We survey sewers for councils and water companies from vans, and our crews need a pipe inspection crawler with a camera, driven from the surface over a tether.
The crawler comes back wet and dirty every day, and our own workshop repairs it.

1. Volume and cost: 200 a year, at a works cost of no more than 7,000 euros each.
2. Pipes: 250 to 600 mm bore, partly or fully flooded, under up to 5 m of water. IP68.
3. View: the camera sits on the pipe's axis in bores of 375 to 450 mm and looks straight ahead at every height. Crews set its height at the manhole, once per run.
4. Ground: 25 mm clear under the body on a flat floor.
5. Travel: 20 m/min against a steady tether drag of 70 N, steerable, forward and back.
6. Looking round: a full circle round a joint in 15 s, any number of times the same way, and at least 120 degrees to either side of straight ahead.
7. Abuse: crews twist the head by hand. It also takes a push of 150 N, backward or upward, without damage.
8. Supply: our reels give 48 V DC over 200 m of 7 mm tether, with two 1.5 mm² cores, two screened pairs (RS-485 and video) and an aramid braid. A stuck crawler is hauled back along the pipe with 1 kN.
9. Lowering: on our bridle, which has two hooked legs of 1 m. It hangs within 10 degrees of level and stands a jerk of three times its weight. Rigid length with the cable plugged in: 560 mm at most. Mass: 14 kg at most.
10. Locating: our 512 Hz receivers must find it from the street.
11. Extra lamp: 0.3 kg, on two M3 holes 20 mm apart, facing up, that rise with the camera.
12. Repair: drive motors and camera head can be changed with hand tools.
13. Maker: a machining shop. There is money for two simple moulds, and its tumbler takes parts up to 280 mm.

The designer's answer:

**What the smallest and the largest pipe ask**

The 250 mm bore sets the cross-section, and the 450 mm bore sets how high the camera must climb at least. Ground clearance sets the wheel. With 135 mm tyres the belly plate stands 32.5 mm over a flat floor; 100 mm tyres would leave 15 mm, and the brief asks for 25.

The crawler is 190 mm wide over its hubs. In a 250 mm bore the domed tyres rest on the wall with the axles about 33 mm below the pipe's axis. The folded camera's axis is 85.5 mm above the axles, so the lens looks from about 52 mm over the centre there. Raised, it stands 195.6 mm above the axles. That puts it on the axis in bores of about 335 to 542 mm.

**Two motors in a narrow body**

Skid steering needs one drive a side and no steering joints. Two 26 mm motors abreast need 52 mm, against a motor bay of 35 mm. The body would grow by 17 mm, and in the smallest pipe the wheels would ride about 9 mm higher up the wall, taking the lens further off centre. So the motors lie in line, one ahead of the middle axles and one behind.

The circuit boards lie above them, over a 7 mm floor. Placed behind the motors, one after the other, two 86 mm boards would add at least 100 mm to a rigid length of 505 mm, and the limit is 560.

Each motor turns its middle axle through an 18:36 bevel pair. Five spur gears of 38 teeth carry the motion to the front and rear wheels. The middle axle has the same wheel seat, under a guard.

The gearhead gives 1.5 N m at 120 rpm. Doubled, less about a tenth for losses, that is 2.7 N m a side at 60 rpm. The speed is π × 0.135 × 60 = 25 m/min, and the pull is 2 × 2.7 / 0.0675 = 80 N. At the short peak of 8 N m a spur tooth carries 8 / 0.02375 = 337 N. On an 8 mm face of module 1.25 that bends it at about 90 MPa, which is easy for 42CrMo4. The bevel teeth carry more, 4.5 / 0.0077 = 590 N on a 6 mm face, some 360 MPa, to be checked against their maker's rating.

**Raising the camera without tilting it**

The camera gets 110 mm of travel. A single arm would tilt it by 33 degrees on the way. A vertical mast has nowhere to go: the folded carrier sits only 8.5 mm above the deck lid. A parallelogram of one channel-shaped arm and two thin links, 205 mm between pivots, keeps the carrier level and folds flat over the body.

A motor for the lift would add a gearbox, a seal and a drive circuit for a setting made once per run. The cost limit decides for a lift set by hand: a 120 N gas spring balances it, and an M5 screw clamps a slotted stay. I estimate 1.5 kg at the head and 0.6 kg of arm and links, which asks 3.6 N m folded and 3.0 raised. The spring's lever is 25 to 28 mm, so it gives 3.0 to 3.3 N m. With the extra lamp, the hand supplies about 6 N at the head.

**A head that turns for ever and can be twisted**

The fork rotates about an axis along the pipe, and the pod pans between its two cheeks. Supply, data and video need six tracks, so a small six-track slip ring behind the hollow spindle allows endless turning.

Both axes use one type of 12 V gearmotor, 26 rpm and 0.25 N m. Rotation goes through 15:80 teeth: 26 × 15/80 = 4.9 rpm, a full circle in 12.3 s. Pan goes through three idlers to a 40-tooth wheel. Both axes are nearly balanced, so the torque they need is mostly seal drag, which must be measured. I count on 0.6 N m for rotation and 0.25 N m for pan.

A hand can easily beat those gearheads, so each final wheel is squeezed between acetal linings and slips. Rotation slips at 1 N m, which is 1 × 15/80 = 0.19 N m at the gearhead. Pan slips at 0.38 N m, or 0.13 N m.

A 150 N push across the pod acts 109.5 mm ahead of the rear spindle bearing. With the bearings 13 mm apart, the front one takes 150 × 109.5/13 = 1.26 kN, about half its static rating. At the lens, 31 mm further ahead, the push makes that 1.6 kN, nearly two thirds.

**Keeping sewage out**

Body and head are filled with dry gas to about 1 bar. Five metres of water press with 0.5 bar, so a small leak blows outward. Shafts have pressure-rated lip seals, and the axles have a V-ring ahead of them against grit. Lids close on O-rings in milled grooves. The gas lifts the deck lid with about 1.4 kN, or 100 N for each of its 14 screws.

**Hauling, lowering and locating**

The tether's braid is potted in a steel cone 400 mm behind the two eyes on the body. Two wire lanyards take the haul to these eyes, level with the socket, 500 N each. The cable between cone and plug is 470 mm long and stays slack.

Pulled to one side, a single lanyard takes the whole 1 kN. An M5 eye bolt, its ring 9 mm off the hull, would then see 9 N m, about 1,400 MPa in its thread, and break. Each eye is therefore a 4 mm lug, milled in one with a foot of 12 by 40 mm from 316 stainless. Pulled sideways, the quick link hooks round the lug's rim, about 15 mm off the hull. The lug is weakest across its bevelled bore, 7 mm nearer the hull, where 7 N m on about 22 mm³ make some 320 MPa. The steel yields at about 205 and breaks at about 515, so the whole 1 kN bends the lug for good but doesn't break it, and a bent eye must be changed. Up to about 1,000 × 205 / 320 = 640 N, over four times the crawler's weight, it stays straight. Before release the eye must therefore change to duplex steel 1.4462, which yields at about 450 MPa. Two M4 screws hold the foot to the hull's side wall. They lie 6 mm from its edge and take 1,000 × 15 / 6 / 2 = 1,250 N each, about a third of what they bear.

For lowering, a 2 mm wire rope on each flank runs between two guides, and the hook's seat is near the centre of mass. Each hook carries 60 N. The rope rises at about 15 degrees, so its tension is near 113 N, and 340 N in the jerk. At 14 kg, on the steel wheels for slimy or flooded pipes, the jerk is 340 × 14/12.3 = 387 N.

The 512 Hz coil sits in an acetal nose, because a metal one would screen it.

**What 200 a year allows**

A cast hull would need its own tooling, and the two moulds are already spent: on the tyre, cured directly onto its hub, and on the gear covers' seal, whose waisted outline a round O-ring won't follow. The hull is therefore milled from one block of 6061. Arm, carrier, fork and pod are milled or turned from the same alloy. Gear covers are milled from brass and nickel-plated; their weight sits low and adds grip. Flat plates and links are laser-cut. Axles and spindle are 420 stainless, with hardened and ground seal lands. Chassis, deck lid and side rails are over 290 mm long, too long for the tumbler, so their edges are chamfered on the mill.

Motors, bearings, standard seals, gas spring, slip ring, camera module and connectors are bought.

**Cables, assembly and repair**

A 12-core cable leaves the tower level with the arm's pivot, runs under the arm's roof and enters the carrier through a gland. Six cores feed the slip ring and six the rotate motor.

Axles and gears go in from the flanks, and the covers close over them. Motors enter from below on their bulkheads and slide sideways into mesh. Then come nose, boards, lift with lid, head, links, ropes and wheels.

The head leaves as one unit, by four screws and two plugs. A motor costs more work: its bulkhead screws lie under the boards, so the links, the stay, both lids and the board above it must come off.

**Check against the brief**

- Cost: not costed, so the 7,000 euros aren't shown; parts and machining must be priced at 200 a year before release. The hand-set lift, the shared head motor and the standard seals serve it.
- Bore 250 to 600 mm: met. The folded top cap needs about 230 mm, so a 225 mm pipe is out.
- Camera on the axis from 375 to 450 mm, and level at every height: met. It looks from about 52 mm high at 250 and 30 mm low at 600.
- 5 m of water, IP68: to be tested.
- Ground clearance: met, 32.5 mm.
- Speed and drag: the drives give 25 m/min and 80 N, less rolling and seal drag, a thin margin to be tested; if it fails, a slower gearhead must trade speed for pull, up to 80 × 25/20 = 100 N at 20 m/min. Grip is to be tested too: 70 N on about 120 N of weight needs a friction of 0.58, which slime may not give. Fully flooded, the crawler displaces about 4.9 litres, which leaves 120 − 48 = 72 N and needs 0.97, more than rubber gives on wet concrete. It therefore comes with a second set of wheels of the same size for slimy or flooded pipes, turned from steel, with carbide grit brazed to their treads. They aren't in the model yet, which shows the rubber ones. The steel wheels are open 4 mm shells on a 5 mm web, about 1.13 kg each against 0.73 for hub and tyre, and bring the crawler to 12.3 + 4 × 0.4 = 13.9 kg. They also displace about 1.1 litres less in all. That leaves 136 − 38 = 98 N and needs 0.71, to be proven by a 70 N pull in a flooded, slimed pipe. These wheels cost extra and may scratch a soft lining, so the buyer must say where they may run.
- Steering: to be tested. In a turn on the spot on dry concrete the tyres scrub, and at a friction of 0.8 pass up to 0.8 × 120/2 = 48 N a side. That is over the rated 40 but under the short peak's 8 / 0.0675 = 119, so it may turn only in bursts of two seconds, and wears them. This stays open: the slower gearhead would raise the 40 to about 50. The steel wheels may grip harder, and must be tried too.
- Side view: met, 135 degrees against 120. Full circle: the gearing gives 12.3 s; to be tested, since it hangs on the seal's drag.
- Twisting by hand: the clutches give way once set on a gauge. At the pan's end stop they can't help, and a 2.5 mm pin takes the twist; to be tested.
- 150 N push: fully raised, the arm's heel rests on the tower. Part-way up, an upward push asks up to 1.4 kN of the clamp, which may slip. To be tested; a stay that slips needs serrated faces.
- Supply over 200 m: the cores' loop of about 5.3 ohm leaves 48 − 2.6 × 5.3 = 34 V at the peak, and the 24 V converter needs 27. To be tested on a full reel.
- 1 kN haul: to be tested, along the pipe and sideways. The tether is no lifting rope. Crews will lift by it all the same, and an eye that breaks drops the crawler down the manhole, so each eye is made to hold the whole 1 kN sideways without breaking. In 316 it bends for good above about 640 N sideways, hence the change to duplex steel before release.
- Lowering: about 6 degrees off level by estimate; level and jerk to be tested, on the steel wheels too.
- Rigid length: met, 505 mm.
- Mass: 11 kg is the design figure; with the tether's termination I estimate 12.3 kg. Both are under 14, to be weighed. The steel wheels bring it to about 13.9, too near 14 for an estimate to settle; if the scales say more, their webs must be thinned.
- Locating: to be tested.
- Extra lamp: met as a mount. Its two M3 holes are under the top cap, and the lift carries it. There is no supply for it, so it needs its own battery, and the buyer must be asked whether that will do.
- Repair with hand tools: met, though slowly for the motors, whose spares must come with the pinion's driver already bonded to the shaft.

There is no holding brake. The drive bridges short the motors, so on a steep pipe the crawler can creep. We still have to ask on what slope it must stand, and whether the reel can hold it. The 24 V converter also runs hot, at an estimated 133 °C of its 150 °C in air of 45 °C. If the rise of 88 °C is a fifth more, nothing is left, so it must be measured in the closed hull at full load.

design.py (build123d, millimetres) builds the pieces and their assembly, and ends with product, the parts list, where each made piece names the folder of its shop programs. Its other words: bodies: what moves as one, the first standing still; joins: how the copies of a body hold; joints: a tree, each at 0 in the pose drawn; stops: copies that meet at the end of a range; loops: pins that close a linkage; couples: gears, screws, belts and cables; rolls: how it runs on the floor; cables: drawn only; order: each copy with the way it comes from, and how far; show: about six seconds of the product at work; along: threaded on before the wire is fixed; yearly: how many are made in a year; spec: the ratings, loads, sizes and flows of such a product; drives: what moves each axis; tools: tool points with their payload; harnesses: wires and cables with their ends, holds and runs, cut to length. Part 1 of 4:

FILE: design.py
"""Tethered pipe inspection crawler: skid-steered body, parallelogram lift, pan and rotate camera head.

Forward is -y, the crawler's left side is +x. Body and lift are measured from the middle axles, the carrier from
where the head's axis meets its front face, the head forward from that face, cheeks and pod from the pan centre.
"""

from math import acos, asin, atan2, cos, degrees, dist, hypot, pi, radians, sin, tan

from build123d import *


RIGHT, LEFT, FORE, AFT, DOWN, UP = (-1, 0, 0), (1, 0, 0), (0, -1, 0), (0, 1, 0), (0, 0, -1), (0, 0, 1)
BOTH = (1, -1)

# Threads, fits and seals
PITCH = {1.6: 0.35, 2: 0.4, 2.5: 0.45, 3: 0.5, 4: 0.7, 5: 0.8}
CLEARANCE = {1.6: 1.8, 2: 2.4, 2.5: 2.9, 3: 3.4, 4: 4.5, 5: 5.5}
VALVE_THREAD, GLAND_THREAD, NUT_THREAD, SOCKET_THREAD = (8, 1), (8, 1.25), (10, 1), (20, 1.5)  # ISO metric
SONDE_THREAD, LENS_THREAD = (10, 1), (22, 1)  # ISO metric
LEAD_IN, SLIP, TIGHT, END_FLOAT = 0.4, 0.04, 0.04, 0.2
RACE_FIT, SHELL_FIT = 0.01, 0.02  # play of an inner ring that slides on, and grip of a seat on an outer ring
CORD, GROOVE_W, GROOVE_DEEP, GROOVE_OUT = 1.5, 2.1, 1.15, 2.1  # O-ring, squeezed 23%, and its distance from an opening
SEAL_CONE, SPINDLE_LEAD, TRUNNION_LEAD = 30, 1.3, 1  # lead-in for a lip seal, ISO 6194: its angle, and its fall on the radius

# Wheels
TYRE_R, CARCASS_R, BLOCKS, BLOCK_ANGLE = 67.5, 63.5, 28, 8
HUB_X, HUB_W, RIM_R, FLANGE_R, FLANGE_Z, WEB = 49, 46, 42, 58, (2, 5), 15
TYRE_EDGE, CROWN_END = 44.5, 11.5
TREAD_ROWS = [(60, 70, 0, CROWN_END), (59, 70, CROWN_END, 23), (55.5, 60.5, 24, 50), (48.5, 53.5, 30, 50)]  # from r to r, from z to z
ROW_ANGLES = [1 + k * 180 / BLOCKS for k in range(len(TREAD_ROWS))]
AXLE_PITCH, CAP_T, FLINGER_R = 95, 3.5, 19
AXLE_YS = (-AXLE_PITCH, 0, AXLE_PITCH)
WHEEL_YS = (-AXLE_PITCH, AXLE_PITCH)

# Drive train
IDLER_YS = (-AXLE_PITCH / 2, AXLE_PITCH / 2)
SPUR_M, SPUR_TEETH, SPUR_W, SPUR_X, SPUR_BACKLASH = 1.25, 38, 8, 24.5, 0.1
BEVEL_M, CROWN_TEETH, PINION_TEETH, BEVEL_FACE = 1, 36, 18, 6
AXLE_D, SEAL_LAND_D, AXLE_END, IDLER_PIN_D = 12, 15, HUB_X + WEB - 0.5, 8
INNER_BEARING, OUTER_BEARING, AXLE_SEAL = (12, 21, 5), (15, 24, 5), (15, 24, 7)  # 6801, 6802
INNER_X, OUTER_X, SEAL_X, CROWN_X, CLIP_X = 19, 33.7, 40.5, 9, 7.7
AXLE_CLIP, PIN_CLIP = (9, 18.5, 1.1), (6, 12, 0.7)  # DIN 6799: groove, outside, thickness
KEY, KEY_L, WHEEL_KEY_L, KEY_FLOOR, KEY_ROOF, KEY_RUN_OUT = 4, 8, 10, 3.5, 7.8, 1.6  # DIN 6885 B, which bears over its whole length
GEAR_KEY_X, WHEEL_KEY_X, CROWN_KEY_X = 28.4, 57.3, 13.4
MOTOR_D, MOTOR_L, MOTOR_X, MOTOR_PILOT = 26, 78, 3, 15
BULKHEAD_Y, BULKHEAD_T, BULKHEAD_L, BULKHEAD_SEAT = 19.5, 10, 26, 3.5
PINION_BEARING, MOTOR_SCREW_SEAT, MOTOR_SCREW_WELL = (17, 26, 7), 7.4, 5.8  # 3803
RETAINER_T, RETAINER_TOP, RETAINER_SCREWS = 1.5, -7, [(s * 11.3, -11.8) for s in BOTH]
MOTOR_SHAFT_D, DRIVER_FLATS, DRIVER_Y, DRIVER_L = 6, 10, 18.3, 8.5
TENON_D, TENON_H, TENON_Y, MESH_SHIFT = 14, 2, 15, 2.8
BULKHEAD_HOLES = [(s * 11.8, y) for y in (3.5, BULKHEAD_L - 3) for s in BOTH]
MOTOR_SCREWS = [(10, 0), (0, 10), (-10, 0), (0, -10)]

# Body
HALF_W, FRONT, REAR, BELLY, DECK, LID_T, BELLY_T = 33, -128, 176, -32, 50, 4, 3
CHIN_Y, CHIN_Z = -114, -14
BAY_HALF, BAY_YS, FLOOR, WELL_Y, WELL_FLOOR = 23, (-117, 167), 22, 126, -14
HOLD_HALF, HOLD_END, ROOF = 17.5, 109.5, 15  # motor bay
POCKET_X, POCKET_R = 24, 26  # gear case
COVER_T, COVER_BOSS, COVER_TOP, SLOPE_Z, SLOPE = 7, 15, 41, 27, 16
LID_SCREWS = [(s * 29.3, y) for s in BOTH for y in range(-112, 167, 46)]
BELLY_SCREWS = [(s * 25, e * y) for s in BOTH for e in BOTH for y in (32, 80, 109)]
COVER_SCREWS = [(k * AXLE_PITCH / 4, s * 23) for k in (-3, -1, 1, 3) for s in BOTH] + [(s * 120, 23) for s in BOTH]
BOARD_W, BOARD_L, BOARD_Y, BOARD_LIFT, TIE_MOUNT_H = 44, 86, 49, 3, 3
BOARD_HOLES = [(s * 15, y) for s in BOTH for y in (-17, 38)]
LEAD_WINDOW_Y, VALVE_Z = 102, 34
BRAKE_SCREW, BRAKE_T, BRAKE_TAGS, BRAKE_PITCH = (-14, 113.5), 5, (-18, 7), 10.2  # resistor in a TO-247 case
NOSE_Y, NOSE_TOP, PANEL_DEEP = -147, 62.5, 2.5
HORN_X, HORN_L, HORN_Z, NOSE_SCREW = 24, 15, 31, (-132.5, 35.3)
SONDE_D, SONDE_L, SONDE_Z, SONDE_STUD = 26, 12.5, 33, 10
RAIL_T, RAIL_TOP, LUG_TIP, LUG_PIVOT = 3, 60, (26, 7), (-136.5, 42)
RAIL_SCREW_Z = 45.5
RAIL_SCREWS = [(y, RAIL_SCREW_Z) for y in (-89, -43, 95, 128)]

# Lowering ropes
# A bridle with two legs of 1 m hooks into them, one leg on each side of the lift. Like the reel, it belongs above ground.
ROPE_D, ROPE_Z, ROPE_BOW = 2, 61, 9
ROPE_STOP, STOP_SEAT, HOOK_Y, HOOK_ROOM = (4, 8), 24, -4, 12  # the hooks' seats are over the centre of mass
GUIDE_Y, GUIDE_L, GUIDE_FOOT, GUIDE_PITCH, GUIDE_BORE = 55, 16, 3, 9, 2.5
GUIDE_SCREWS = [(s * GUIDE_Y + e * GUIDE_PITCH / 2, RAIL_SCREW_Z) for s in BOTH for e in BOTH]

# Tether termination
TETHER_D, TETHER_DROOP, GUARD_R, GUARD_L, GUARD_BEND = 7, 7.5, 12, 150, 190
PLUG_L, PLUG_SPIGOT, GUARD_GRIP = 44, 17, 10
EYE_X, EYE_H, EYE_R, EYE_T, EYE_BORE = 27, 9, 8, 4, 6.5  # the eyes are level with the socket
EYE_FOOT, EYE_SCREW_Z = (12, 40, 4), 15  # the foot's width, height and thickness
QUICK_LINK, LOOP_L = (3.5, 10, 29), 16  # wire, inner width and inner length; a lanyard's loop round it
GATE_START, GATE_GAP, GATE_NUT = 2, 5, (6, 12)  # along the quick link's leg; its nut's flats and length
ANCHOR_L, ANCHOR_R, ANCHOR_FLANGE, ANCHOR_SPIGOT, LANYARD_X = 28, 14, 4, 12, 10.5
CONE_D, CONE_L, BOOT_R, BOOT_L = 13, 20, 8.5, 40
# The cable between plug and anchor stays slack with the lanyards taut and upright, and its guard bent to a radius of 70.
ANCHOR_OFF, STUB_L = 400, 470
GUARD_ARC = round(GUARD_BEND * radians(TETHER_DROOP))
GUARD_TAIL = Pos(0, GUARD_BEND, GUARD_GRIP) * Rot(-TETHER_DROOP, 0, 0) * Pos(0, -GUARD_BEND, 0)

# Lift
LINK_L, LIFT_ANGLE, ARM_ANGLE = 205, 35, 31
LINK_FOOT, ARM_FOOT = (88, 65), (136, 93)
LINK_W, LINK_T, LINK_KNEE, BUSH_FLANGE = 16, 4, (25, 13.5), 2
PIVOT_D, BUSH_D, SLEEVE_L, SLEEVE_HEAD = 8, 10, BUSH_FLANGE + LINK_T + 2 * END_FLOAT, 2.5
LUG_X = HALF_W + RAIL_T + END_FLOAT + BUSH_FLANGE
ROPE_X = LUG_X + LINK_T / 2
PIN_HEAD, PIN_L, PIN_GRIP = 1.5, 15, 12.9
ARM_HALF, ARM_TOP, ARM_BOTTOM, ARM_ROOF, CHANNEL_HALF, EAR_R = 19.9, 25.5, -3.5, 22.5, 13.5, 12.5
BASE_HALF, BASE_FRONT, BASE_TOP, TOWER_Y, TOWER_TOP, TAIL_Y, CHEEK_T = 21, 78, 78, 149, 115, 186, 5
SHAFT_Y, LID_HOLE_Y = 161.5, 160  # cable way
BASE_SCREWS = [(s * 11, y) for s in BOTH for y in (100, 142)]
LIFT_CHEEK_SCREWS, DRAIN, DRAIN_D = [(131, 70), (157, 66)], (129, 85), 3
STRUT_FOOT, STRUT_EYE, STRUT_PIN_D, CLEVIS = (120, 70), (-147, 1.5), 6, 8.4
SADDLE_Y, SADDLE_SLOT, ROOF_SCREW_X, CABLE_D = -100, 4.4, 9, 4.8
STAY_FOOT, CLAMP_POINT, STAY_W, STAY_T, STAY_X = (111, 82), (-66, 16), 14, 3, 26.05
STAY_PIN_D, STAY_SHOULDER, CLAMP_WASHER = 7, 5.5, (5.3, 15, 1.2)  # ISO 7093
CLAMP_NUT_Y, CLAMP_NUT_T = -75, 8
ROOF_SCREWS = [(s * ROOF_SCREW_X, y) for y in (STRUT_EYE[0], SADDLE_Y) for s in BOTH] + [(ROOF_SCREW_X, CLAMP_NUT_Y)]

# Carrier
CARRIER_HALF, CARRIER_L, CARRIER_TOP, CARRIER_BOTTOM = 26, 89, 37, -23
LINK_HEAD = (24, -13)
ROOM_HALF, ROOM_TOP, ROOM_DEEP, BACK_WALL, EARS_TOP, GLAND_Z = 17, 30, 51, 56, 29.5, 9
SIDE_SCREWS, SIDE_T = [(35, 23), (83.5, 20)], 1.5
TOP_CAP_Y, TOP_CAP_R, TOP_CAP_H, NOTCH_D, NOTCH_DEEP, ACCESSORY_PITCH = 66, 22, 7, 5, 3.5, 20
NECK_SCREWS, NECK_GRIP = [(s * x, z) for x, z in ((21.5, -18.2), (19.5, 32.5)) for s in BOTH], 30

# Head
HEAD_R, FORK_GAP, PAN_S, ROTATE_POSE, PAN_POSE, PAN_LIMIT = 37, 25, 101, 5, 55, 135
NECK_T, NECK_R, NECK_END, PLATE_S, FORK_S, FORK_END = 6, 21, 14, 15, 24, 56
FORK_PANEL, FORK_PANEL_DEEP = (19.5, 21.5), 1  # half sizes of the recess behind the pod
SPINDLE_BEARING, SPINDLE_BEARING_S, SPINDLE_SEAL = (17, 30, 7), (-12, 1), (30, 37, 4)  # 6903
SPINDLE_ENDS, SEAL_CONE_S, WIRE_BORE, SPINDLE_SCREW_R = (-26, 20), 8.3, 6, 9
SEAL_LAND_S = round(SEAL_CONE_S + SPINDLE_LEAD / tan(radians(SEAL_CONE)), 2)
NECK_BORE, FORK_BORE, SPIGOT_END, FORK_ROOM_END = 27, 44, 28.5, 52
FORK_SCREWS = [(s * 31, e * 7) for s in BOTH for e in BOTH]
HEAD_BOARD_HOLES, HEAD_BOARD_R = [(0, s * 18.3) for s in BOTH], 21.3
HEAD_M, HEAD_BACKLASH, MOTOR_TEETH, PAN_TEETH, PAN_IDLER_TEETH = 0.5, 0.05, 14, 40, 31
ROTATE_M, ROTATE_PINION_TEETH, ROTATE_TEETH, ROTATE_PINION_Z = 0.4, 15, 80, 3.8  # the pinion clears its motor's screw heads
PINION_Z, PINION_L, PINION_W, PINION_BORE, ROTATE_W, PAN_W, PAN_IDLER_W = 2.7, 7, 3.5, 3.05, 3, 2, 2.5
ROTATE_CENTRES = ROTATE_M * (ROTATE_PINION_TEETH + ROTATE_TEETH) / 2
PAN_IDLER_YS = [HEAD_M * ((PAN_TEETH + PAN_IDLER_TEETH) / 2 + k * PAN_IDLER_TEETH) for k in range(3)]
PAN_MOTOR_Y = PAN_IDLER_YS[-1] + HEAD_M * (PAN_IDLER_TEETH + MOTOR_TEETH) / 2
MOTOR_S, MOTOR_PLATE_T, SMALL_MOTOR_SCREW, SLIP_RING_S, SLIP_RING_SCREW_R, ROTOR_D, ROTOR_L = -20, 2, 4.5, -29.5, 9, 4, 9
PLATE_SCREWS, PLATE_DOWELS = [(s * 10.8, 23.5) for s in BOTH], [(s * 12.5, 16) for s in BOTH]
CHEEK_HALF, CHEEK_TOP, CHANNEL_FLOOR, WELL_SEAT, PAN_GEAR_Z, LID_TOP = 26, 35, 32, 27, 32.2, 37
PAN_SEAL, PAN_BEARING, PAN_BEARING_Z = (12, 16, 3), (9, 14, 3), 28  # 679
TRUNNION_D, SEAL_BOSS_D, SEAL_BOSS_H = 10, 18, 1.5
CHEEK_SCREWS, CHEEK_SEAT = [(s * 21.5, 51) for s in BOTH], 28.5
CHEEK_DOWELS = [(s * 21, 69) for s in BOTH]
CHEEK_COVER_SCREWS = [(s * x, y) for s in BOTH for x, y in ((12.2, -12.2), (14, 25), (14, 60))]
INDEX_R, INDEX_Z, INDEX_D, MAGNET = 12.3, 26.2, 5.5, (4, 2)
STOP_R, STOP_PIN_D, STOP_PIN_SEAT = 19.5, 2.5, 4.5

# Slip clutches
# Each wheel lies between two dry acetal linings, of friction 0.2. Both clutches are set on a torque gauge, and spare the gearheads of 0.25 N m:
# rotate by its nut, which is then locked, to 1 N m (300 N, and 0.19 N m at the gearhead); pan by the shim under its cap, to 0.38 N m (170 N, 0.13 N m).
ROTATE_SPRING, PAN_SPRING = (12.2, 25, 0.7, 1.4), (9.2, 18, 0.45, 0.8)  # DIN 2093 C: bore, outside, thickness, fitted height
THRUST_WASHER, PAN_SHIM = (12.1, 18, 1.2), (3.1, 6, 0.2)  # DIN 988
ROTATE_SEAT, PAN_SEAT = (12, 10.4), (6, 5)  # diameter, and width over the flats
ROTATE_CLUTCH_D, PAN_CLUTCH_D, LINING_T = 20.5, 18.5, 0.5
FRICTION_T, PAN_FRICTION_T, NUT_T, NUT_RELIEF, NUT_TRAVEL, PAN_CAP_T, PAN_CAP_SPIGOT = 1, 0.5, 4, 1.6, 0.7, 1.9, 0.5
ROTATE_WHEEL_S = SPINDLE_BEARING_S[0] - FRICTION_T - LINING_T - ROTATE_W
ROTATE_SPRING_S = ROTATE_WHEEL_S - LINING_T - FRICTION_T - ROTATE_SPRING[3]
NUT_S = ROTATE_SPRING_S - ROTATE_SPRING[3] - THRUST_WASHER[2]
PAN_SPRING_Z = PAN_GEAR_Z + PAN_W + LINING_T + PAN_FRICTION_T
PAN_CAP_Z = PAN_SPRING_Z + PAN_SPRING[3] - PAN_CAP_SPIGOT

# Pod
POD_R, POD_FLAT, POD_BACK, POD_FRONT, POD_FACE, POD_BORE, POD_FLOOR = 31.5, 24.5, -24, 21, 30, 40, -17
POD_WAIST, POD_STEP = 37, 7  # the wall is thicker at the trunnions
BEZEL_BACK, LAMP_FLOOR, LAMP_BOARD_T, REFLECTOR_TOP, BEZEL_RIM = 16, 23.4, 1, 27, 2
LENS_R, LENS_COLLAR, LENS_STEM, WINDOW_D, WINDOW_Z, SEALANT = 16.75, 15.85, LENS_THREAD[0], 28, 28.5, 0.5
LENS_CORD, LENS_GROOVE, LENS_GROOVE_Z, COVER_BORE = 1, (0.73, 1.4), 27.7, 31.8  # O-ring, squeezed 22%; its groove's depth and width
FACE_SCREWS = [(s * 25.5, 0) for s in BOTH]
LARGE_LAMPS = [(s * 18.5, e * 14.5) for s in BOTH for e in BOTH]
SMALL_LAMPS = [(s * x, e * y) for s in BOTH for e in BOTH for x, y in ((10.5, 18.5), (23, 7.3))]
REFLECTOR_HOLES = [(s * x, e * y) for s in BOTH for e in BOTH for x, y in ((3.5, 19), (24.3, 12.5))]
LAMP_WIRE, LAMP_WIRE_D, CAMERA_SCREWS = (0, -14.9), 6, [(s * 15, 0) for s in BOTH]


def polar(r, angle):
    return r * cos(radians(angle)), r * sin(radians(angle))


def on_arm(point, angle=ARM_ANGLE):
    """Where a point (y, z) of the arm lies on the body when the arm stands at that angle."""
    (y, z), (c, s) = point, polar(1, angle)
    return ARM_FOOT[0] + y * c + z * s, ARM_FOOT[1] - y * s + z * c


REACH, RISE = polar(LINK_L, LIFT_ANGLE)
ARM_HEAD = tuple(h + a - f for h, a, f in zip(LINK_HEAD, ARM_FOOT, LINK_FOOT))
ARM_TIP = polar(LINK_L, 180 - LIFT_ANGLE + ARM_ANGLE)
FOLD = LIFT_ANGLE - degrees(asin((NOSE_TOP - CARRIER_BOTTOM + LINK_HEAD[1] - LINK_FOOT[1]) / LINK_L))
STRUT_L = dist(STRUT_FOOT, on_arm(STRUT_EYE))
STAY_SLOT = dist(STAY_FOOT, on_arm(CLAMP_POINT, ARM_ANGLE - FOLD)) - 1, dist(STAY_FOOT, on_arm(CLAMP_POINT)) + 1
SPUR_HOLES, SPUR_HOLE_D = [polar(14, a) for a in range(30, 360, 60)], 9
CAP_NOTCHES = [polar(TOP_CAP_R + 0.5, a) for a in range(0, 360, 30)]
SPINDLE_SCREWS = [polar(SPINDLE_SCREW_R, a) for a in (90, 210, 330)]
SLIP_RING_SCREWS = [polar(SLIP_RING_SCREW_R, a) for a in (30, 150, 270)]
BULKHEAD_SCREWS = [(MOTOR_X + x, BULKHEAD_Y + y) for x, y in BULKHEAD_HOLES]


# Sketches and features that many pieces share

def at(point, way=UP, x_dir=None):
    """A place whose z axis points that way."""
    return Location(Plane(origin=point, z_dir=way, x_dir=x_dir or (AFT if way[0] else LEFT)))


def across(y):
    """The plane square to the crawler's length at y, facing forward: x to the left, y up."""
    return Plane.XZ.offset(-y)


def outline(*corners):
    """A polygon; a third number rounds that corner."""
    flat = [c[:2] for c in corners]
    turn = sum(a[0] * b[1] - a[1] * b[0] for a, b in zip(flat, flat[1:] + flat[:1]))
    with BuildSketch() as sketch:
        Polygon(*(flat if turn > 0 else flat[::-1]), align=None)
        for x, y, radius in (c for c in corners if len(c) == 3):
            fillet(sketch.vertices().sort_by_distance((x, y, 0))[0], radius)
    return sketch.sketch


def oblong(half, y0, y1, radius):
    return outline((-half, y0, radius), (half, y0, radius), (half, y1, radius), (-half, y1, radius))


def grown(shape, by):
    with BuildSketch() as sketch:
        add(shape)
        offset(amount=by)
    return sketch.sketch


def prism(shape, plane, amount, mode=Mode.ADD, both=False):
    """Extrudes a sketch from that plane."""
    extrude(plane * shape, amount, dir=plane.z_dir, both=both, mode=mode)


def pocket(shape, plane, amount, both=False):
    prism(shape, plane, amount, Mode.SUBTRACT, both)


def turned(*corners):
    """Revolves a half section (r, z) about z; a third number chamfers that corner, a negative one rounds it."""
    points = []
    for before, here, after in zip(corners[-1:] + corners[:-1], corners, corners[1:] + corners[:1]):
        if len(here) == 3 and here[2] > 0:
            points += [tuple(h + (o - h) * here[2] / dist(here[:2], other[:2]) for h, o in zip(here[:2], other)) for other in (before, after)]
        else:
            points.append((*here[:2], *(-r for r in here[2:])))
    revolve(Plane.XZ * outline(*points), Axis.Z)


def holes(points, way, d, depth):
    add([Solid.make_cylinder(d / 2, depth, Plane(at(p, way))) for p in points], mode=Mode.SUBTRACT)


def cones(points, way, large, small):
    add([Solid.make_cone(large / 2, small / 2, (large - small) / 2, Plane(at(p, way))) for p in points], mode=Mode.SUBTRACT)


def seats(points, way, d, depth):
    """Bores with a lead-in."""
    holes(points, way, d, depth)
    cones(points, way, d + 2 * LEAD_IN, d - LEAD_IN)


def tapped(points, way, d, reach):
    """Blind threads for screws that reach so far in; the tap goes past the tip, and the drill past the tap."""
    spare = round(1.5 * PITCH[d] + 0.15, 1)
    holes(points, way, d, reach + spare)
    holes(points, way, d - PITCH[d], reach + 2 * spare)


def reamed(points, way, d, depth):
    """Blind holes for dowels; the drill goes past the reamer."""
    holes(points, way, d, depth)
    holes(points, way, round(d - 0.2, 1), depth + 0.6)


def countersunk(points, way, d, depth):
    """Holes for ISO 10642 screws."""
    holes(points, way, CLEARANCE[d], depth)
    cones(points, way, 2.24 * d, d)


def counterbored(points, way, d, seat, depth):
    """Holes for ISO 4762 screws."""
    holes(points, way, CLEARANCE[d], depth)
    holes(points, way, 2 * d, seat)


def groove(path):
    with BuildSketch() as sketch:
        add(grown(path, GROOVE_W / 2))
        add(grown(path, -GROOVE_W / 2), mode=Mode.SUBTRACT)
    return sketch.sketch


def half_tooth(module, teeth, r, backlash):
    """Half the angle, in degrees, of a 20 degree involute tooth at radius r."""
    base = module * teeth / 2 * cos(radians(20))
    involute = lambda a: tan(a) - a
    return degrees((pi / 2 - backlash / module) / teeth + involute(radians(20)) - involute(acos(min(base / r, 1))))


def gear_outline(module, teeth, backlash):
    radii = [module * (teeth / 2 + k) for k in (-1.25, 0, 1)]
    flank = lambda k, side: [polar(r, 360 * k / teeth + side * half_tooth(module, teeth, r, backlash)) for r in radii]
    with BuildSketch() as sketch:
        edges = []
        for k in range(teeth):
            rising, falling = flank(k, -1), flank(k, 1)[::-1]
            edges += [Edge.make_three_point_arc(*rising), Edge.make_line(rising[2], falling[0]),
                      Edge.make_three_point_arc(*falling), Edge.make_line(falling[2], flank(k + 1, -1)[0])]
        add(Face(Wire(edges)))
    return sketch.sketch


def bar(a, b, width):
    """In a sketch: a bar with round ends between two points."""
    with Locations(((a[0] + b[0]) / 2, (a[1] + b[1]) / 2)):
        SlotCenterToCenter(dist(a, b), width, rotation=degrees(atan2(b[1] - a[1], b[0] - a[0])))


def pierce(points, d):
    """In a sketch: round holes."""
    with Locations(*points):
        Circle(d / 2, mode=Mode.SUBTRACT)


def gear_case(more=0.0):
    """The room of five gears in a row, with rounded waists."""
    with BuildSketch() as sketch:
        with Locations(*[(y, 0) for y in AXLE_YS + IDLER_YS]):
            Circle(POCKET_R + more)
        fillet([v for v in sketch.vertices() if abs(v.Y) > 1], 8 - more)
    return sketch.sketch


def board_bay(more=0.0):
    return oblong(BAY_HALF + more, BAY_YS[0] - more, BAY_YS[1] + more, 8.5 + more)


def motor_bay(more=0.0):
    return oblong(HOLD_HALF + more, -HOLD_END - more, HOLD_END + more, 6.5 + more)


def carrier_room(more=0.0):
    return oblong(ROOM_HALF + more, -ROOM_HALF - more, ROOM_TOP + more, 8.5 + more)


def base_seal_path():
    return oblong(BASE_HALF - 3.5, BASE_FRONT + 4, REAR - 3.5, 8)


def pan_channel(more=0.0):
    with BuildSketch() as sketch:
        Circle(11.2 + more)
        bar((0, 0), (0, PAN_MOTOR_Y), 17.4 + 2 * more)
        fillet([v for v in sketch.vertices() if 1 < v.Y < 15], 5 - more)
    return sketch.sketch


def disc(r, centre=(0, 0)):
    with BuildSketch() as sketch:
        with Locations(centre):
            Circle(r)
    return sketch.sketch


def motor_shaft_outline(d):
    with BuildSketch() as sketch:
        Circle(d / 2)
        add(outline((-d, -d), (d / 2 - 0.5, -d), (d / 2 - 0.5, d), (-d, d)), mode=Mode.INTERSECT)
    return sketch.sketch


def port_seal_path():
    return disc(10.4, (0, PAN_MOTOR_Y))


def lamp_room(less=0.0):
    """Inside the bezel's rim, which runs round the two screws and so keeps their holes out of the dry room."""
    inset, ear = BEZEL_RIM + less, 3.6 + less
    with BuildSketch() as sketch:
        Circle(POD_R - inset)
        Rectangle(3 * POD_R, 2 * (POD_FLAT - inset), mode=Mode.INTERSECT)
        for x, y in FACE_SCREWS:
            with Locations((2 * x, y)):
                SlotCenterToCenter(2 * abs(x), 2 * ear, mode=Mode.SUBTRACT)
        fillet([v for v in sketch.vertices() if abs(v.Y) > 2 * ear], 6 - less)
        fillet([v for v in sketch.vertices() if abs(v.X) > POD_R - inset - 1], 2.7 - less)
    return sketch.sketch


def flatted(d, flats):
    with BuildSketch() as sketch:
        Circle(d / 2)
        Rectangle(flats, d, mode=Mode.INTERSECT)
    return sketch.sketch


def mill_flats(seat, z, length):
    """Two flats on a shaft, from z."""
    d, flats = seat
    for s in BOTH:
        pocket(outline((s * flats / 2, -d), (s * d, -d), (s * d, d), (s * flats / 2, d)), Plane.XY.offset(z), length)


def horn_section(side, play=0.0):
    inner, outer, low, high = side * (HORN_X - play), side * (HALF_W + play), HORN_Z - 2 * play, DECK + 2 * play
    return outline((inner, low, 3.2), (outer, low), (outer, high), (inner, high, 3.2))


# Body

def make_chassis():
    """One block: boards lie in the upper bay, motors in the lower, a row of gears in each flank. Two horns carry nose and lowering lugs."""
    with BuildPart() as part:
        prism(outline((FRONT, DECK), (FRONT, CHIN_Z), (CHIN_Y, BELLY), (REAR, BELLY), (REAR, DECK)), Plane.YZ, HALF_W, both=True)
        top, bottom = Plane.XY.offset(DECK), Plane.XY.offset(BELLY)
        pocket(board_bay(), top, FLOOR - DECK)
        pocket(oblong(BAY_HALF, WELL_Y, BAY_YS[1], 8.5), top, WELL_FLOOR - DECK)
        pocket(groove(board_bay(GROOVE_OUT)), top, -GROOVE_DEEP)
        pocket(motor_bay(), bottom, ROOF - BELLY)
        pocket(groove(motor_bay(GROOVE_OUT)), bottom, GROOVE_DEEP)
        pocket(oblong(HOLD_HALF, -16, 16, 8.5), Plane.XY.offset(ROOF), FLOOR - ROOF)  # room for the bevel wheels
        tapped([(x, y, DECK) for x, y in LID_SCREWS], DOWN, 3, 6)
        tapped([(x, y, BELLY) for x, y in BELLY_SCREWS], UP, 3, 5)
        for s in BOTH:
            inward, flank = (-s, 0, 0), Plane.YZ.offset(s * HALF_W)
            pocket(gear_case(), flank, s * (POCKET_X - HALF_W))
            pocket(groove(gear_case(GROOVE_OUT)), flank, -s * GROOVE_DEEP)
            axles = [(s * POCKET_X, y, 0) for y in AXLE_YS]
            seats(axles, inward, INNER_BEARING[1] - SHELL_FIT, POCKET_X - INNER_X)
            holes(axles, inward, 18, POCKET_X - HOLD_HALF + 1)
            holes([(s * POCKET_X, y, 0) for y in IDLER_YS], inward, IDLER_PIN_D - 0.02, POCKET_X - HOLD_HALF)
            tapped([(s * HALF_W, y, z) for y, z in COVER_SCREWS + RAIL_SCREWS], inward, 3, 5)
            prism(horn_section(s), across(FRONT), HORN_L)
            holes([(s * HALF_W, *LUG_PIVOT)], inward, 4, HALF_W - HORN_X)
            countersunk([(s * HALF_W, *NOSE_SCREW)], inward, 3, HALF_W - HORN_X)
            tapped([(s * HALF_W, y, z) for y, z in GUIDE_SCREWS], inward, 3, 6)
            with BuildSketch(Plane.XY.offset(ROOF)):  # the bulkhead's tenon slides into mesh along this slot
                bar(*[(s * x, s * (BULKHEAD_Y + TENON_Y)) for x in (MOTOR_X - MESH_SHIFT - END_FLOAT, MOTOR_X + END_FLOAT)], TENON_D)
            extrude(amount=TENON_H + END_FLOAT, mode=Mode.SUBTRACT)
            tapped([(s * x, s * (BOARD_Y + y), FLOOR) for x, y in BOARD_HOLES], DOWN, 3, 3.5)
            counterbored([(s * x, s * y, FLOOR) for x, y in BULKHEAD_SCREWS], DOWN, 3, BULKHEAD_SEAT, FLOOR - ROOF)
            holes([(s * MOTOR_X, s * LEAD_WINDOW_Y, FLOOR)], DOWN, 12, FLOOR - ROOF)
        tapped([(*BRAKE_SCREW, FLOOR)], DOWN, 3, 3.5)
        holes([(0, FRONT, SONDE_Z)], AFT, SONDE_THREAD[0], BAY_YS[0] - FRONT)
        holes([(0, FRONT, SONDE_Z)], AFT, 16.5, GROOVE_DEEP)
        holes([(0, REAR, 0)], FORE, SOCKET_THREAD[0], REAR - BAY_YS[1])
        holes([(0, REAR, VALVE_Z)], FORE, VALVE_THREAD[0], REAR - BAY_YS[1])
        tapped([(s * EYE_X, REAR, e * EYE_SCREW_Z) for s in BOTH for e in BOTH], FORE, 4, 8)
    return part.part


def make_deck_lid():
    with BuildPart() as part:
        prism(oblong(HALF_W - 0.2, FRONT + 0.2, REAR, 2), Plane.XY, LID_T)
        holes([(x, y, 0) for x, y in LID_SCREWS], UP, CLEARANCE[3], LID_T)
        holes([(x, y, 0) for x, y in BASE_SCREWS], UP, CLEARANCE[4], LID_T)
        holes([(0, LID_HOLE_Y, 0)], UP, 12, LID_T)
    return part.part


def make_belly_plate():
    with BuildPart() as part:
        prism(oblong(30, CHIN_Y, -CHIN_Y, 5), Plane.XY, BELLY_T)
        countersunk([(x, y, BELLY_T) for x, y in BELLY_SCREWS], DOWN, 3, BELLY_T)
    return part.part


def make_gear_cover():
    """Carries the outer bearings and the seals; the same piece closes either side."""
    with BuildPart() as part:
        ends = [(-FRONT, COVER_TOP, 2), (-FRONT, CHIN_Z, 4), (-CHIN_Y, BELLY, 4)]
        prism(outline(*ends, *[(-y, z, r) for y, z, r in ends[::-1]]), Plane.XY, COVER_T)
        over = COVER_TOP + 1
        pocket(outline((SLOPE_Z, COVER_T), (over, COVER_T), (over, COVER_T - (over - SLOPE_Z) * tan(radians(SLOPE)))), Plane.YZ, 1 - FRONT, both=True)
        for y in AXLE_YS:
            prism(disc(14, (y, 0)), Plane.XY.offset(COVER_T), COVER_BOSS - COVER_T)
        with BuildSketch():  # grease room
            add(gear_case(-1))
            pierce([(y, 0) for y in AXLE_YS], 29)
            pierce([(y, 0) for y in IDLER_YS], 16)
        extrude(amount=3, mode=Mode.SUBTRACT)
        seats([(y, 0, 0) for y in AXLE_YS], UP, OUTER_BEARING[1] - SHELL_FIT, OUTER_X + OUTER_BEARING[2] - HALF_W)
        seats([(y, 0, COVER_BOSS) for y in AXLE_YS], DOWN, AXLE_SEAL[1], HALF_W + COVER_BOSS - SEAL_X)
        holes([(y, 0, 0) for y in AXLE_YS], UP, 19.5, COVER_BOSS)
        reamed([(y, 0, 0) for y in IDLER_YS], UP, IDLER_PIN_D + 0.03, 3.8)
        cones([(y, 0, 0) for y in IDLER_YS], UP, IDLER_PIN_D + 1, IDLER_PIN_D - 1)
        countersunk([(y, z, COVER_T) for y, z in COVER_SCREWS], DOWN, 3, COVER_T)
    return part.part


def make_cover_seal():
    """Moulded to the shape of its groove, in which its nibs hold it while the cover goes on."""
    with BuildPart() as part:
        add(make_face_seal(gear_case(GROOVE_OUT)))
        with BuildSketch(Plane.XY.offset(CORD / 2 - GROOVE_DEEP)):
            with Locations(*[(y, s * (POCKET_R + GROOVE_OUT)) for y in AXLE_YS + IDLER_YS for s in BOTH]):
                Circle(GROOVE_W / 2 + 0.1)
        extrude(amount=0.3, both=True)
    return part.part


def make_nose():
    """Plastic bumper, which lets the field of the locating coil inside it pass."""
    depth = FRONT - NOSE_Y
    with BuildPart() as part:
        flank = [(HALF_W, NOSE_TOP, 5), (HALF_W, 8, 30), (24, CHIN_Z, 6)]
        prism(outline(*flank, *[(-x, z, r) for x, z, r in flank[::-1]]), Plane.XY, depth)
        fillet(part.edges().group_by(Axis.Z)[-1], 3)
        pocket(outline((-18, -7, 14), (18, -7, 14), (18, 56, 6), (-18, 56, 6)), Plane.XY.offset(depth), -PANEL_DEEP)
        chamfer(part.faces().sort_by(Axis.Z)[-1].inner_wires()[0].edges(), 1)
        pocket(outline((-24, NOSE_TOP + 2), (-17, NOSE_TOP - 5, 9), (17, NOSE_TOP - 5, 9), (24, NOSE_TOP + 2)), Plane.XY, 7)
        holes([(0, SONDE_Z, 0)], UP, SONDE_D + 1, SONDE_L + 0.5)
        for s in BOTH:
            pocket(horn_section(s, SLIP), Plane.XY, HORN_L + END_FLOAT)
            tapped([(s * HORN_X, NOSE_SCREW[1], FRONT - NOSE_SCREW[0])], (-s, 0, 0), 3, 7)
    return part.part


def make_side_rail():
    low = COVER_TOP + 0.3
    with BuildPart() as part:
        with BuildSketch():
            add(outline((-144.5, RAIL_TOP, 3), (-144.5, 31, 3), (-129, 31, 3), (-129, low, 1), (129, low, 1), (129, 34, 3), (150, 34, 3),
                        (150, 54, 3), (79, 54, 3), (73, RAIL_TOP, 3)))
            pierce([LUG_PIVOT], CLEARANCE[4])
            pierce(RAIL_SCREWS + GUIDE_SCREWS, CLEARANCE[3])
        extrude(amount=RAIL_T)
    return part.part


def make_lowering_lug():
    """Swings into line with its rope. The rope runs in through its tip, to a swaged stop in its window."""
    (tip, high), knee, (wide, long) = LUG_TIP, (13, LUG_TIP[1]), ROPE_STOP
    with BuildPart() as part:
        with BuildSketch():
            Circle(7.5)
            bar((0, 0), knee, 9)
            bar(knee, LUG_TIP, 9)
            pierce([(0, 0)], BUSH_D)
            with Locations((STOP_SEAT, high)):
                RectangleRounded(long + 2, wide + 0.6, 0.3, align=(Align.MAX, Align.CENTER), mode=Mode.SUBTRACT)
        extrude(amount=LINK_T)
        holes([(STOP_SEAT, high, LINK_T / 2)], LEFT, ROPE_D + 0.2, tip)
    return part.part


def make_rope_guide():
    """Two on each rail keep the rope's short bight in the gap between the tyres. The rear one takes the rope's end stop."""
    way = ROPE_X - HALF_W - RAIL_T
    low, chin, top, out = RAIL_SCREW_Z - 4, ROPE_Z - 4, ROPE_Z + 3.5, way + 3.5
    with BuildPart() as part:
        prism(outline((0, low), (GUIDE_FOOT, low), (GUIDE_FOOT, chin, 3.2), (out, chin, 1), (out, top, 2), (0, top, 2)), Plane.XZ, GUIDE_L / 2, both=True)
        holes([(way, -GUIDE_L / 2, ROPE_Z)], AFT, GUIDE_BORE, GUIDE_L)
        for s in BOTH:
            cones([(way, s * GUIDE_L / 2, ROPE_Z)], (0, -s, 0), GUIDE_BORE + 0.6, ROPE_D)
            holes([(0, s * GUIDE_PITCH / 2, RAIL_SCREW_Z)], LEFT, CLEARANCE[3], GUIDE_FOOT)
    return part.part


def bulkhead_section():
    return oblong(HOLD_HALF - MOTOR_X - SLIP / 2, -ROOF, ROOF, 1)


def make_bulkhead():
    """Carries a drive motor and the bevel pinion's own bearing, whose seat lies outside the motor's screws. Its tenon and its flank set the mesh."""
    _, outside, width = PINION_BEARING
    with BuildPart() as part:
        prism(bulkhead_section(), Plane.XY, BULKHEAD_L)
        prism(disc((TENON_D - SLIP) / 2), Plane(at((0, ROOF, TENON_Y), AFT)), TENON_H)
        chamfer(part.edges().group_by(Axis.Y)[-1], LEAD_IN)
        seats([(0, 0, 0)], UP, outside + RACE_FIT, width)
        holes([(0, 0, 0)], UP, outside - 3, MOTOR_SCREW_SEAT)
        holes([(0, 0, BULKHEAD_T)], UP, MOTOR_D + 0.2, BULKHEAD_L)
        seats([(0, 0, BULKHEAD_T)], DOWN, MOTOR_PILOT, BULKHEAD_T)
        holes([(x, y, 0) for x, y in MOTOR_SCREWS], UP, MOTOR_SCREW_WELL, MOTOR_SCREW_SEAT)
        countersunk([(x, y, MOTOR_SCREW_SEAT) for x, y in MOTOR_SCREWS], UP, 2.5, BULKHEAD_T - MOTOR_SCREW_SEAT)
        tapped([(x, ROOF, z) for x, z in BULKHEAD_HOLES], FORE, 3, 4.5)
        tapped([(x, y, 0) for x, y in RETAINER_SCREWS], UP, 3, 4.5)
    return part.part


def make_bearing_retainer():
    """Keeps the pinion's bearing on its shoulder. With it off, pinion and bearing slide out by hand and bare the motor's screws."""
    with BuildPart() as part:
        with BuildSketch():
            add(bulkhead_section())
            add(oblong(ROOF, RETAINER_TOP, 2 * ROOF, 0.5), mode=Mode.SUBTRACT)
            pierce([(0, 0)], PINION_BEARING[1] - 3)
            pierce(RETAINER_SCREWS, 3.2)
        extrude(amount=RETAINER_T)
    return part.part


def make_pinion_driver():
    """Bonded on the motor's flatted shaft with retaining compound, good for 12 N m. Its six greased flats drive the bevel pinion."""
    with BuildPart() as part:
        prism(hexagon(DRIVER_FLATS - SLIP), Plane.XY, DRIVER_L)
        chamfer(part.edges().group_by(Axis.Z)[0], LEAD_IN)
        pocket(motor_shaft_outline(MOTOR_SHAFT_D + SLIP), Plane.XY, DRIVER_L)
    return part.part


def clip_groove(r, z, clip):
    """Corners of the groove for an E-clip that lies from z upward."""
    floor, low, high = clip[0] / 2, z - 0.05, z + clip[2]
    return (r, low), (floor, low), (floor, high), (r, high)


def axle(inner_end, keys):
    """z is the distance from the crawler's middle plane. The seal's land is hardened and ground."""
    land, seat, collar, shoulder = (SEAL_LAND_D - RACE_FIT) / 2, (AXLE_D - SLIP / 2) / 2, SPUR_X + SPUR_W, OUTER_X - END_FLOAT
    with BuildPart() as part:
        turned(*inner_end, (AXLE_D / 2, collar), (8.75, collar), (8.75, shoulder), (land, shoulder), (land, HUB_X, 0.3), (seat, HUB_X),
               (seat, AXLE_END, 0.5), (0, AXLE_END))
        tapped([(0, 0, AXLE_END)], DOWN, 5, 8)
        for z in keys:
            half = (WHEEL_KEY_L if z > HUB_X else KEY_L) / 2 + KEY_RUN_OUT
            pocket(oblong(KEY / 2, -half, half, KEY_RUN_OUT), Plane(at((KEY_FLOOR, 0, z), LEFT)), AXLE_D / 2)
    return part.part


def make_axle():
    return axle([(0, INNER_X), (AXLE_D / 2, INNER_X, 0.5)], (GEAR_KEY_X, WHEEL_KEY_X))


def make_drive_axle():
    r, end = AXLE_D / 2, CLIP_X - 1.6
    return axle([(0, end), (r, end, 0.5), *clip_groove(r, CLIP_X, AXLE_CLIP)], (CROWN_KEY_X, GEAR_KEY_X, WHEEL_KEY_X))


def keyway(length):
    pocket(outline((0, -KEY / 2), (KEY_ROOF, -KEY / 2), (KEY_ROOF, KEY / 2), (0, KEY / 2)), Plane.XY, length, both=True)


def spur_outline():
    with BuildSketch() as sketch:
        add(gear_outline(SPUR_M, SPUR_TEETH, SPUR_BACKLASH))
        pierce(SPUR_HOLES, SPUR_HOLE_D)
    return sketch.sketch


def make_axle_gear():
    with BuildPart() as part:
        prism(spur_outline(), Plane.XY, SPUR_W)
        prism(disc(7.4), Plane.XY, POCKET_X - SPUR_X)
        seats([(0, 0, SPUR_W)], DOWN, AXLE_D + SLIP / 2, 2 * SPUR_W)
        keyway(SPUR_W)
    return part.part


def make_idler_gear():
    with BuildPart() as part:
        prism(spur_outline(), Plane.XY, SPUR_W)
        seats([(0, 0, SPUR_W)], DOWN, AXLE_D, SPUR_W)
    return part.part


def make_idler_bush():
    """Stands proud of its gear, and keeps it off the case."""
    return make_ring(IDLER_PIN_D + SLIP + TIGHT, AXLE_D + TIGHT, SPUR_W + 0.6, outer_edge=[0.3])


def make_flinger():
    """Spreads the axle's shoulder over the hub, and is the face that the V-ring runs on."""
    return make_ring(AXLE_D + 0.2, 2 * FLINGER_R, FLANGE_Z[0])


def make_hub():
    back, front = FLANGE_Z
    with BuildPart() as part:
        turned((AXLE_D / 2, back, LEAD_IN), (FLANGE_R, back), (FLANGE_R, front), (RIM_R, front), (RIM_R, HUB_W, 1),
               (36.5, HUB_W, 1.5), (35, 27), (25, 27, 0.3), (25, 25.5), (22.5, 25.5, 1), (22.5, WEB), (AXLE_D / 2, WEB))
        keyway(WEB)
    return part.part


def tyre_section(r, edge_r):
    """The rubber out to radius r; it domes down to the rim, to sit on a pipe's wall."""
    back, front = FLANGE_Z
    with BuildSketch() as sketch:
        with BuildLine():
            Polyline((edge_r, TYRE_EDGE), (RIM_R, TYRE_EDGE), (RIM_R, front), (FLANGE_R, front), (FLANGE_R, back), (r - 1.5, back), (r, back + 1.5), (r, CROWN_END))
            TangentArc((r, CROWN_END), (edge_r, TYRE_EDGE), tangent=(0, 1))
        make_face()
    return sketch.sketch


def tread_row(r0, r1, z0, z1):
    with BuildSketch() as sketch:
        add(tyre_section(TYRE_R, 47))
        add(outline((r0, z0), (r1, z0), (r1, z1), (r0, z1)), mode=Mode.INTERSECT)
    return sketch.sketch


def make_tyre():
    """Four staggered rows of blocks; those of the first two rows join at their corners."""
    with BuildPart() as part:
        revolve(Plane.XZ * tyre_section(CARCASS_R, 43), Axis.Z)
        for row, angle in zip(TREAD_ROWS, ROW_ANGLES):
            block = revolve(Plane.XZ * tread_row(*row), Axis.Z, BLOCK_ANGLE, mode=Mode.PRIVATE)
            with PolarLocations(0, BLOCKS, start_angle=angle):
                add(block)
    return part.part


def make_wheel_cap():
    with BuildPart() as part:
        turned((0, 0), (14, 0), (14, CAP_T, -2.5), (0, CAP_T))
        countersunk([(0, 0, CAP_T)], DOWN, 5, CAP_T)
    return part.part


def make_axle_guard():
    """Covers the middle axle's seat while the large wheels are on."""
    bore, back = AXLE_D / 2 + 0.05, FLANGE_Z[0]
    with BuildPart() as part:
        turned((bore, back), (FLINGER_R, back, 0.5), (FLINGER_R, WEB, 3), (bore, WEB))
    return part.part


def make_tether_anchor():
    """The tether's aramid braid is spread and potted in its cone, which the pull draws tighter. The lanyards hold it by its flange."""
    bore, spigot, rim, shoulder = TETHER_D / 2 + 0.1, ANCHOR_SPIGOT / 2, ANCHOR_R, ANCHOR_L - GUARD_GRIP
    with BuildPart() as part:
        turned((CONE_D / 2, 0), (rim, 0, 0.5), (rim, ANCHOR_FLANGE, 0.5), (8, ANCHOR_FLANGE), (8, shoulder), (spigot, shoulder),
               (spigot, ANCHOR_L, 1), (bore, ANCHOR_L), (bore, CONE_L))
        holes([(s * LANYARD_X, 0, 0) for s in BOTH], UP, ROPE_D + 0.2, ANCHOR_FLANGE)
    return part.part


def make_haul_eye():
    """Its foot spreads a sideways pull over two screws. Wide bevels on its bore make room for the quick link's bend."""
    (wide, high, thick), half = EYE_FOOT, EYE_T / 2
    with BuildPart() as part:
        prism(oblong(wide / 2, -high / 2, high / 2, 2), Plane.XY, thick)
        with BuildSketch(Plane.YZ):
            add(outline((-11, 0), (11, 0), (EYE_R, EYE_H), (-EYE_R, EYE_H)))
            with Locations((0, EYE_H)):
                Circle(EYE_R)
        extrude(amount=half, both=True)
        holes([(half, 0, EYE_H)], RIGHT, EYE_BORE, EYE_T)
        for s in BOTH:
            cones([(s * half, 0, EYE_H)], (-s, 0, 0), EYE_BORE + 3.2, EYE_BORE)
        holes([(0, s * EYE_SCREW_Z, 0) for s in BOTH], UP, CLEARANCE[4], thick)
    return part.part


# Lift

def make_lift_base():
    """Foot for the pivots, and a tower that leads the cable out on the arm's axis and stops the arm."""
    sole = DECK + LID_T
    tail = TOWER_TOP - (TAIL_Y - TOWER_Y) * tan(radians(ARM_ANGLE))
    with BuildPart() as part:
        prism(outline((BASE_FRONT, sole), (REAR, sole), (REAR, 80, 9), (TAIL_Y, 86, 3), (TAIL_Y, tail, 5), (TOWER_Y, TOWER_TOP),
                      (TOWER_Y, BASE_TOP, 8.5), (92, BASE_TOP, 8), (BASE_FRONT, 68, 4)), Plane.YZ, BASE_HALF, both=True)
        pocket(oblong(CLEVIS / 2, BASE_FRONT - 10, STRUT_FOOT[0] + 11, 3.5), Plane.XY.offset(STRUT_FOOT[1] - 7), 20)
        pocket(groove(base_seal_path()), Plane.XY.offset(sole), GROOVE_DEEP)
        holes([(BASE_HALF, *STRUT_FOOT)], RIGHT, STRUT_PIN_D + 0.03, 2 * BASE_HALF)
        holes([(0, SHAFT_Y, sole)], UP, 14, ARM_FOOT[1] + 6 - sole)
        holes([(0, TOWER_Y, ARM_FOOT[1])], AFT, GLAND_THREAD[0], SHAFT_Y - TOWER_Y)
        tapped([(x, y, sole) for x, y in BASE_SCREWS], UP, 4, 6)
        for s in BOTH:
            tapped([(s * BASE_HALF, y, z) for y, z in LIFT_CHEEK_SCREWS + [LINK_FOOT]], (-s, 0, 0), 4, 7)
    return part.part


def make_lift_cheek():
    sole = DECK + LID_T + 0.3
    with BuildPart() as part:
        with BuildSketch():
            add(outline((BASE_FRONT, sole, 1), (REAR, sole, 1), (REAR, 79, 4), (150, 82, 4), (147, 106, 11), (128, 106, 11), (102, 88, 7), (100, 76, 3), (BASE_FRONT, 74, 8)))
            pierce([ARM_FOOT], PIVOT_D - 0.03)
            pierce([STAY_FOOT], 4)
            pierce([DRAIN], DRAIN_D)
            pierce(LIFT_CHEEK_SCREWS + [LINK_FOOT], CLEARANCE[4])
        extrude(amount=CHEEK_T)
    return part.part


def make_arm():
    """A channel, open below, along -y from its lower pivot; its heel meets the tower when it is fully up."""
    heel = lambda z: ((TOWER_Y - ARM_FOOT[0] - z * sin(radians(ARM_ANGLE))) / cos(radians(ARM_ANGLE)), z)
    tip_r = ARM_TOP - ARM_TIP[1]
    chin = [a + b for a, b in zip(ARM_TIP, polar(tip_r, 250))]
    with BuildPart() as part:
        with BuildSketch(Plane.YZ):
            add(outline(polar(EAR_R, ARM_ANGLE), heel(18), heel(ARM_TOP), (ARM_TIP[0], ARM_TOP), tuple(chin), (-188, ARM_BOTTOM, 10),
                        (-28, ARM_BOTTOM, 12), polar(EAR_R, 251)))
            Circle(EAR_R)
            add(disc(tip_r, ARM_TIP))
        extrude(amount=ARM_HALF, both=True)
        pocket(oblong(CHANNEL_HALF, -LINK_L - 30, 30, 1), Plane.XY.offset(ARM_ROOF), -40)
        for s in BOTH:
            seats([(s * ARM_HALF, *p) for p in ((0, 0), ARM_TIP)], (-s, 0, 0), BUSH_D, ARM_HALF)
        holes([(ARM_HALF, *CLAMP_POINT)], RIGHT, CLEARANCE[5], ARM_HALF)
        countersunk([(x, y, ARM_TOP) for x, y in ROOF_SCREWS], DOWN, 3, ARM_TOP - ARM_ROOF)
    return part.part


def make_link():
    with BuildPart() as part:
        with BuildSketch():
            bar((0, 0), LINK_KNEE, LINK_W)
            bar(LINK_KNEE, (LINK_L, 0), LINK_W)
            pierce([(0, 0), (LINK_L, 0)], BUSH_D)
        extrude(amount=LINK_T)
    return part.part

def make_link_bush():
    end, r = BUSH_FLANGE + LINK_T, (BUSH_D + 0.08) / 2
    with BuildPart() as part:
        turned((PIVOT_D / 2 + 0.05, 0), (7.5, 0), (7.5, BUSH_FLANGE), (r, BUSH_FLANGE), (r, end, 0.3), (PIVOT_D / 2 + 0.05, end))
    return part.part


def make_pivot_sleeve():
    top, r = SLEEVE_L + SLEEVE_HEAD, (PIVOT_D - SLIP) / 2
    with BuildPart() as part:
        turned((0, 0), (r, 0, 0.3), (r, SLEEVE_L), (7.5, SLEEVE_L), (7.5, top, 0.6), (0, top))
        countersunk([(0, 0, top)], DOWN, 4, top)
    return part.part


def make_arm_pin():
    """Runs in the arm's bush. The lower pair is pressed into the cheeks and clipped, the upper is shut in by the side plates."""
    r = PIVOT_D / 2
    with BuildPart() as part:
        turned((0, -PIN_L), (r, -PIN_L, LEAD_IN), *clip_groove(r, -PIN_GRIP - PIN_CLIP[2], PIN_CLIP), (r, 0), (6, 0), (6, PIN_HEAD, 0.4), (0, PIN_HEAD))
    return part.part


def make_stay():
    with BuildPart() as part:
        with BuildSketch():
            bar((0, 0), (STAY_SLOT[1], 0), STAY_W)
            pierce([(0, 0)], STAY_SHOULDER + 0.03)
            with Locations((sum(STAY_SLOT) / 2, 0)):
                SlotCenterToCenter(STAY_SLOT[1] - STAY_SLOT[0], STAY_PIN_D + 0.4, mode=Mode.SUBTRACT)
        extrude(amount=STAY_T)
    return part.part


def make_stay_spacer():
    face = STAY_X - ARM_HALF
    with BuildPart() as part:
        turned((2.55, 0), (6.5, 0, 0.3), (6.5, face, 0.3), (STAY_PIN_D / 2, face), (STAY_PIN_D / 2, face + STAY_T - 0.5), (2.55, face + STAY_T - 0.5))
    return part.part


def make_clamp_nut():
    """Lies in the corner of the arm's channel, and takes the daily wear of the clamp screw."""
    y, z = CLAMP_POINT
    front, rear, low = CLAMP_NUT_Y - 4, y + 6, z - 6
    with BuildPart() as part:
        prism(outline((front, low, 1), (rear, low, 1), (rear, ARM_ROOF, 1), (front, ARM_ROOF, 1)), Plane.YZ.offset(CHANNEL_HALF), -CLAMP_NUT_T)
        holes([(CHANNEL_HALF, y, z)], RIGHT, 5, CLAMP_NUT_T)
        tapped([(*ROOF_SCREWS[-1], ARM_ROOF)], DOWN, 3, 5)
    return part.part


def make_strut_block():
    """Clevis for the gas spring, under the arm's roof; the cable passes through its top."""
    half, eye = CHANNEL_HALF - 0.2, STRUT_EYE[1]
    with BuildPart() as part:
        prism(oblong(half, -8, 8, 1), Plane.XY.offset(ARM_ROOF), eye - 7 - ARM_ROOF)
        pocket(oblong(CLEVIS / 2, -12, 12, 1), Plane.XY.offset(eye + 7), -20)
        pocket(oblong(5, -12, 12, 1), Plane.XY.offset(eye + 9.5), 20)
        holes([(half, 0, eye)], RIGHT, STRUT_PIN_D + 0.03, 2 * half)
        tapped([(s * ROOF_SCREW_X, 0, ARM_ROOF) for s in BOTH], DOWN, 3, 5)
    return part.part


def make_cable_saddle():
    with BuildPart() as part:
        prism(oblong(CHANNEL_HALF - 0.2, -4, 4, 1), Plane.XY, -8)
        pocket(oblong(CABLE_D / 2 + 0.1, -8, 8, 1), Plane.XY, -SADDLE_SLOT)
        holes([(s * ROOF_SCREW_X, 0, 0) for s in BOTH], DOWN, 3, 8)
    return part.part


# Carrier and rotate drive

def carrier_section():
    flank = [(CARRIER_HALF - 4, CARRIER_BOTTOM), (CARRIER_HALF, CARRIER_BOTTOM + 4), (CARRIER_HALF, CARRIER_TOP - 5), (CARRIER_HALF - 5, CARRIER_TOP)]
    return outline(*flank, *[(-x, z) for x, z in flank[::-1]])


def make_carrier():
    """The head plugs into its room as one unit, and is held by four screws from behind."""
    with BuildPart() as part:
        prism(carrier_section(), Plane.XZ, -CARRIER_L)
        prism(outline((0, CARRIER_BOTTOM), (48, CARRIER_BOTTOM), (58, -15, 9), (76, -15, 10), (CARRIER_L, 4, 10), (CARRIER_L, CARRIER_TOP, 8), (0, CARRIER_TOP)),
              Plane.YZ, CARRIER_HALF, Mode.INTERSECT, both=True)
        pocket(oblong(BASE_HALF, -40, EARS_TOP, 5.2), across(BACK_WALL), -CARRIER_L)
        pocket(carrier_room(), Plane.XZ, -ROOM_DEEP)
        pocket(groove(carrier_room(GROOVE_OUT)), Plane.XZ, -GROOVE_DEEP)
        counterbored([(x, CARRIER_L, z) for x, z in NECK_SCREWS], FORE, 3, CARRIER_L - NECK_GRIP, CARRIER_L)
        holes([(0, BACK_WALL, GLAND_Z)], FORE, GLAND_THREAD[0], BACK_WALL - ROOM_DEEP)
        for s in BOTH:
            x, inward = s * CARRIER_HALF, (-s, 0, 0)
            pocket(outline((9, -2, 6), (26, -2, 6), (26, 27, 6), (9, 27, 6)), Plane.YZ.offset(x), -s * 2)
            holes([(x, *ARM_HEAD)], inward, PIVOT_D + 0.03, CARRIER_HALF)
            holes([(x, *ARM_HEAD)], inward, 12.5, PIN_HEAD)
            tapped([(x, *LINK_HEAD)], inward, 4, 5.5)
            tapped([(x, y, z) for y, z in SIDE_SCREWS], inward, 2.5, 4.5)
            holes([(s * ACCESSORY_PITCH / 2, TOP_CAP_Y, CARRIER_TOP)], DOWN, 3, CARRIER_TOP - EARS_TOP)
    return part.part


def make_side_plate():
    """Covers the arm's upper pin, and keeps it in."""
    with BuildPart() as part:
        with BuildSketch():
            add(outline((30, 27, 3), (30, -3, 4), (38, -14.5, 4), (75.7, -14.5, 10), (CARRIER_L - 0.5, 4.2, 10), (CARRIER_L - 0.5, 27, 2)))
            pierce(SIDE_SCREWS, CLEARANCE[2.5])
        extrude(amount=SIDE_T)
    return part.part


def make_top_cap():
    """Blanks the accessory mount and skids on the pipe's crown."""
    with BuildPart() as part:
        turned((0, 0), (TOP_CAP_R, 0), (TOP_CAP_R, TOP_CAP_H, -2.5), (0, TOP_CAP_H))
        holes([(x, y, TOP_CAP_H) for x, y in CAP_NOTCHES], DOWN, NOTCH_D, NOTCH_DEEP)
        countersunk([(s * ACCESSORY_PITCH / 2, 0, TOP_CAP_H) for s in BOTH], DOWN, 3, TOP_CAP_H)
    return part.part
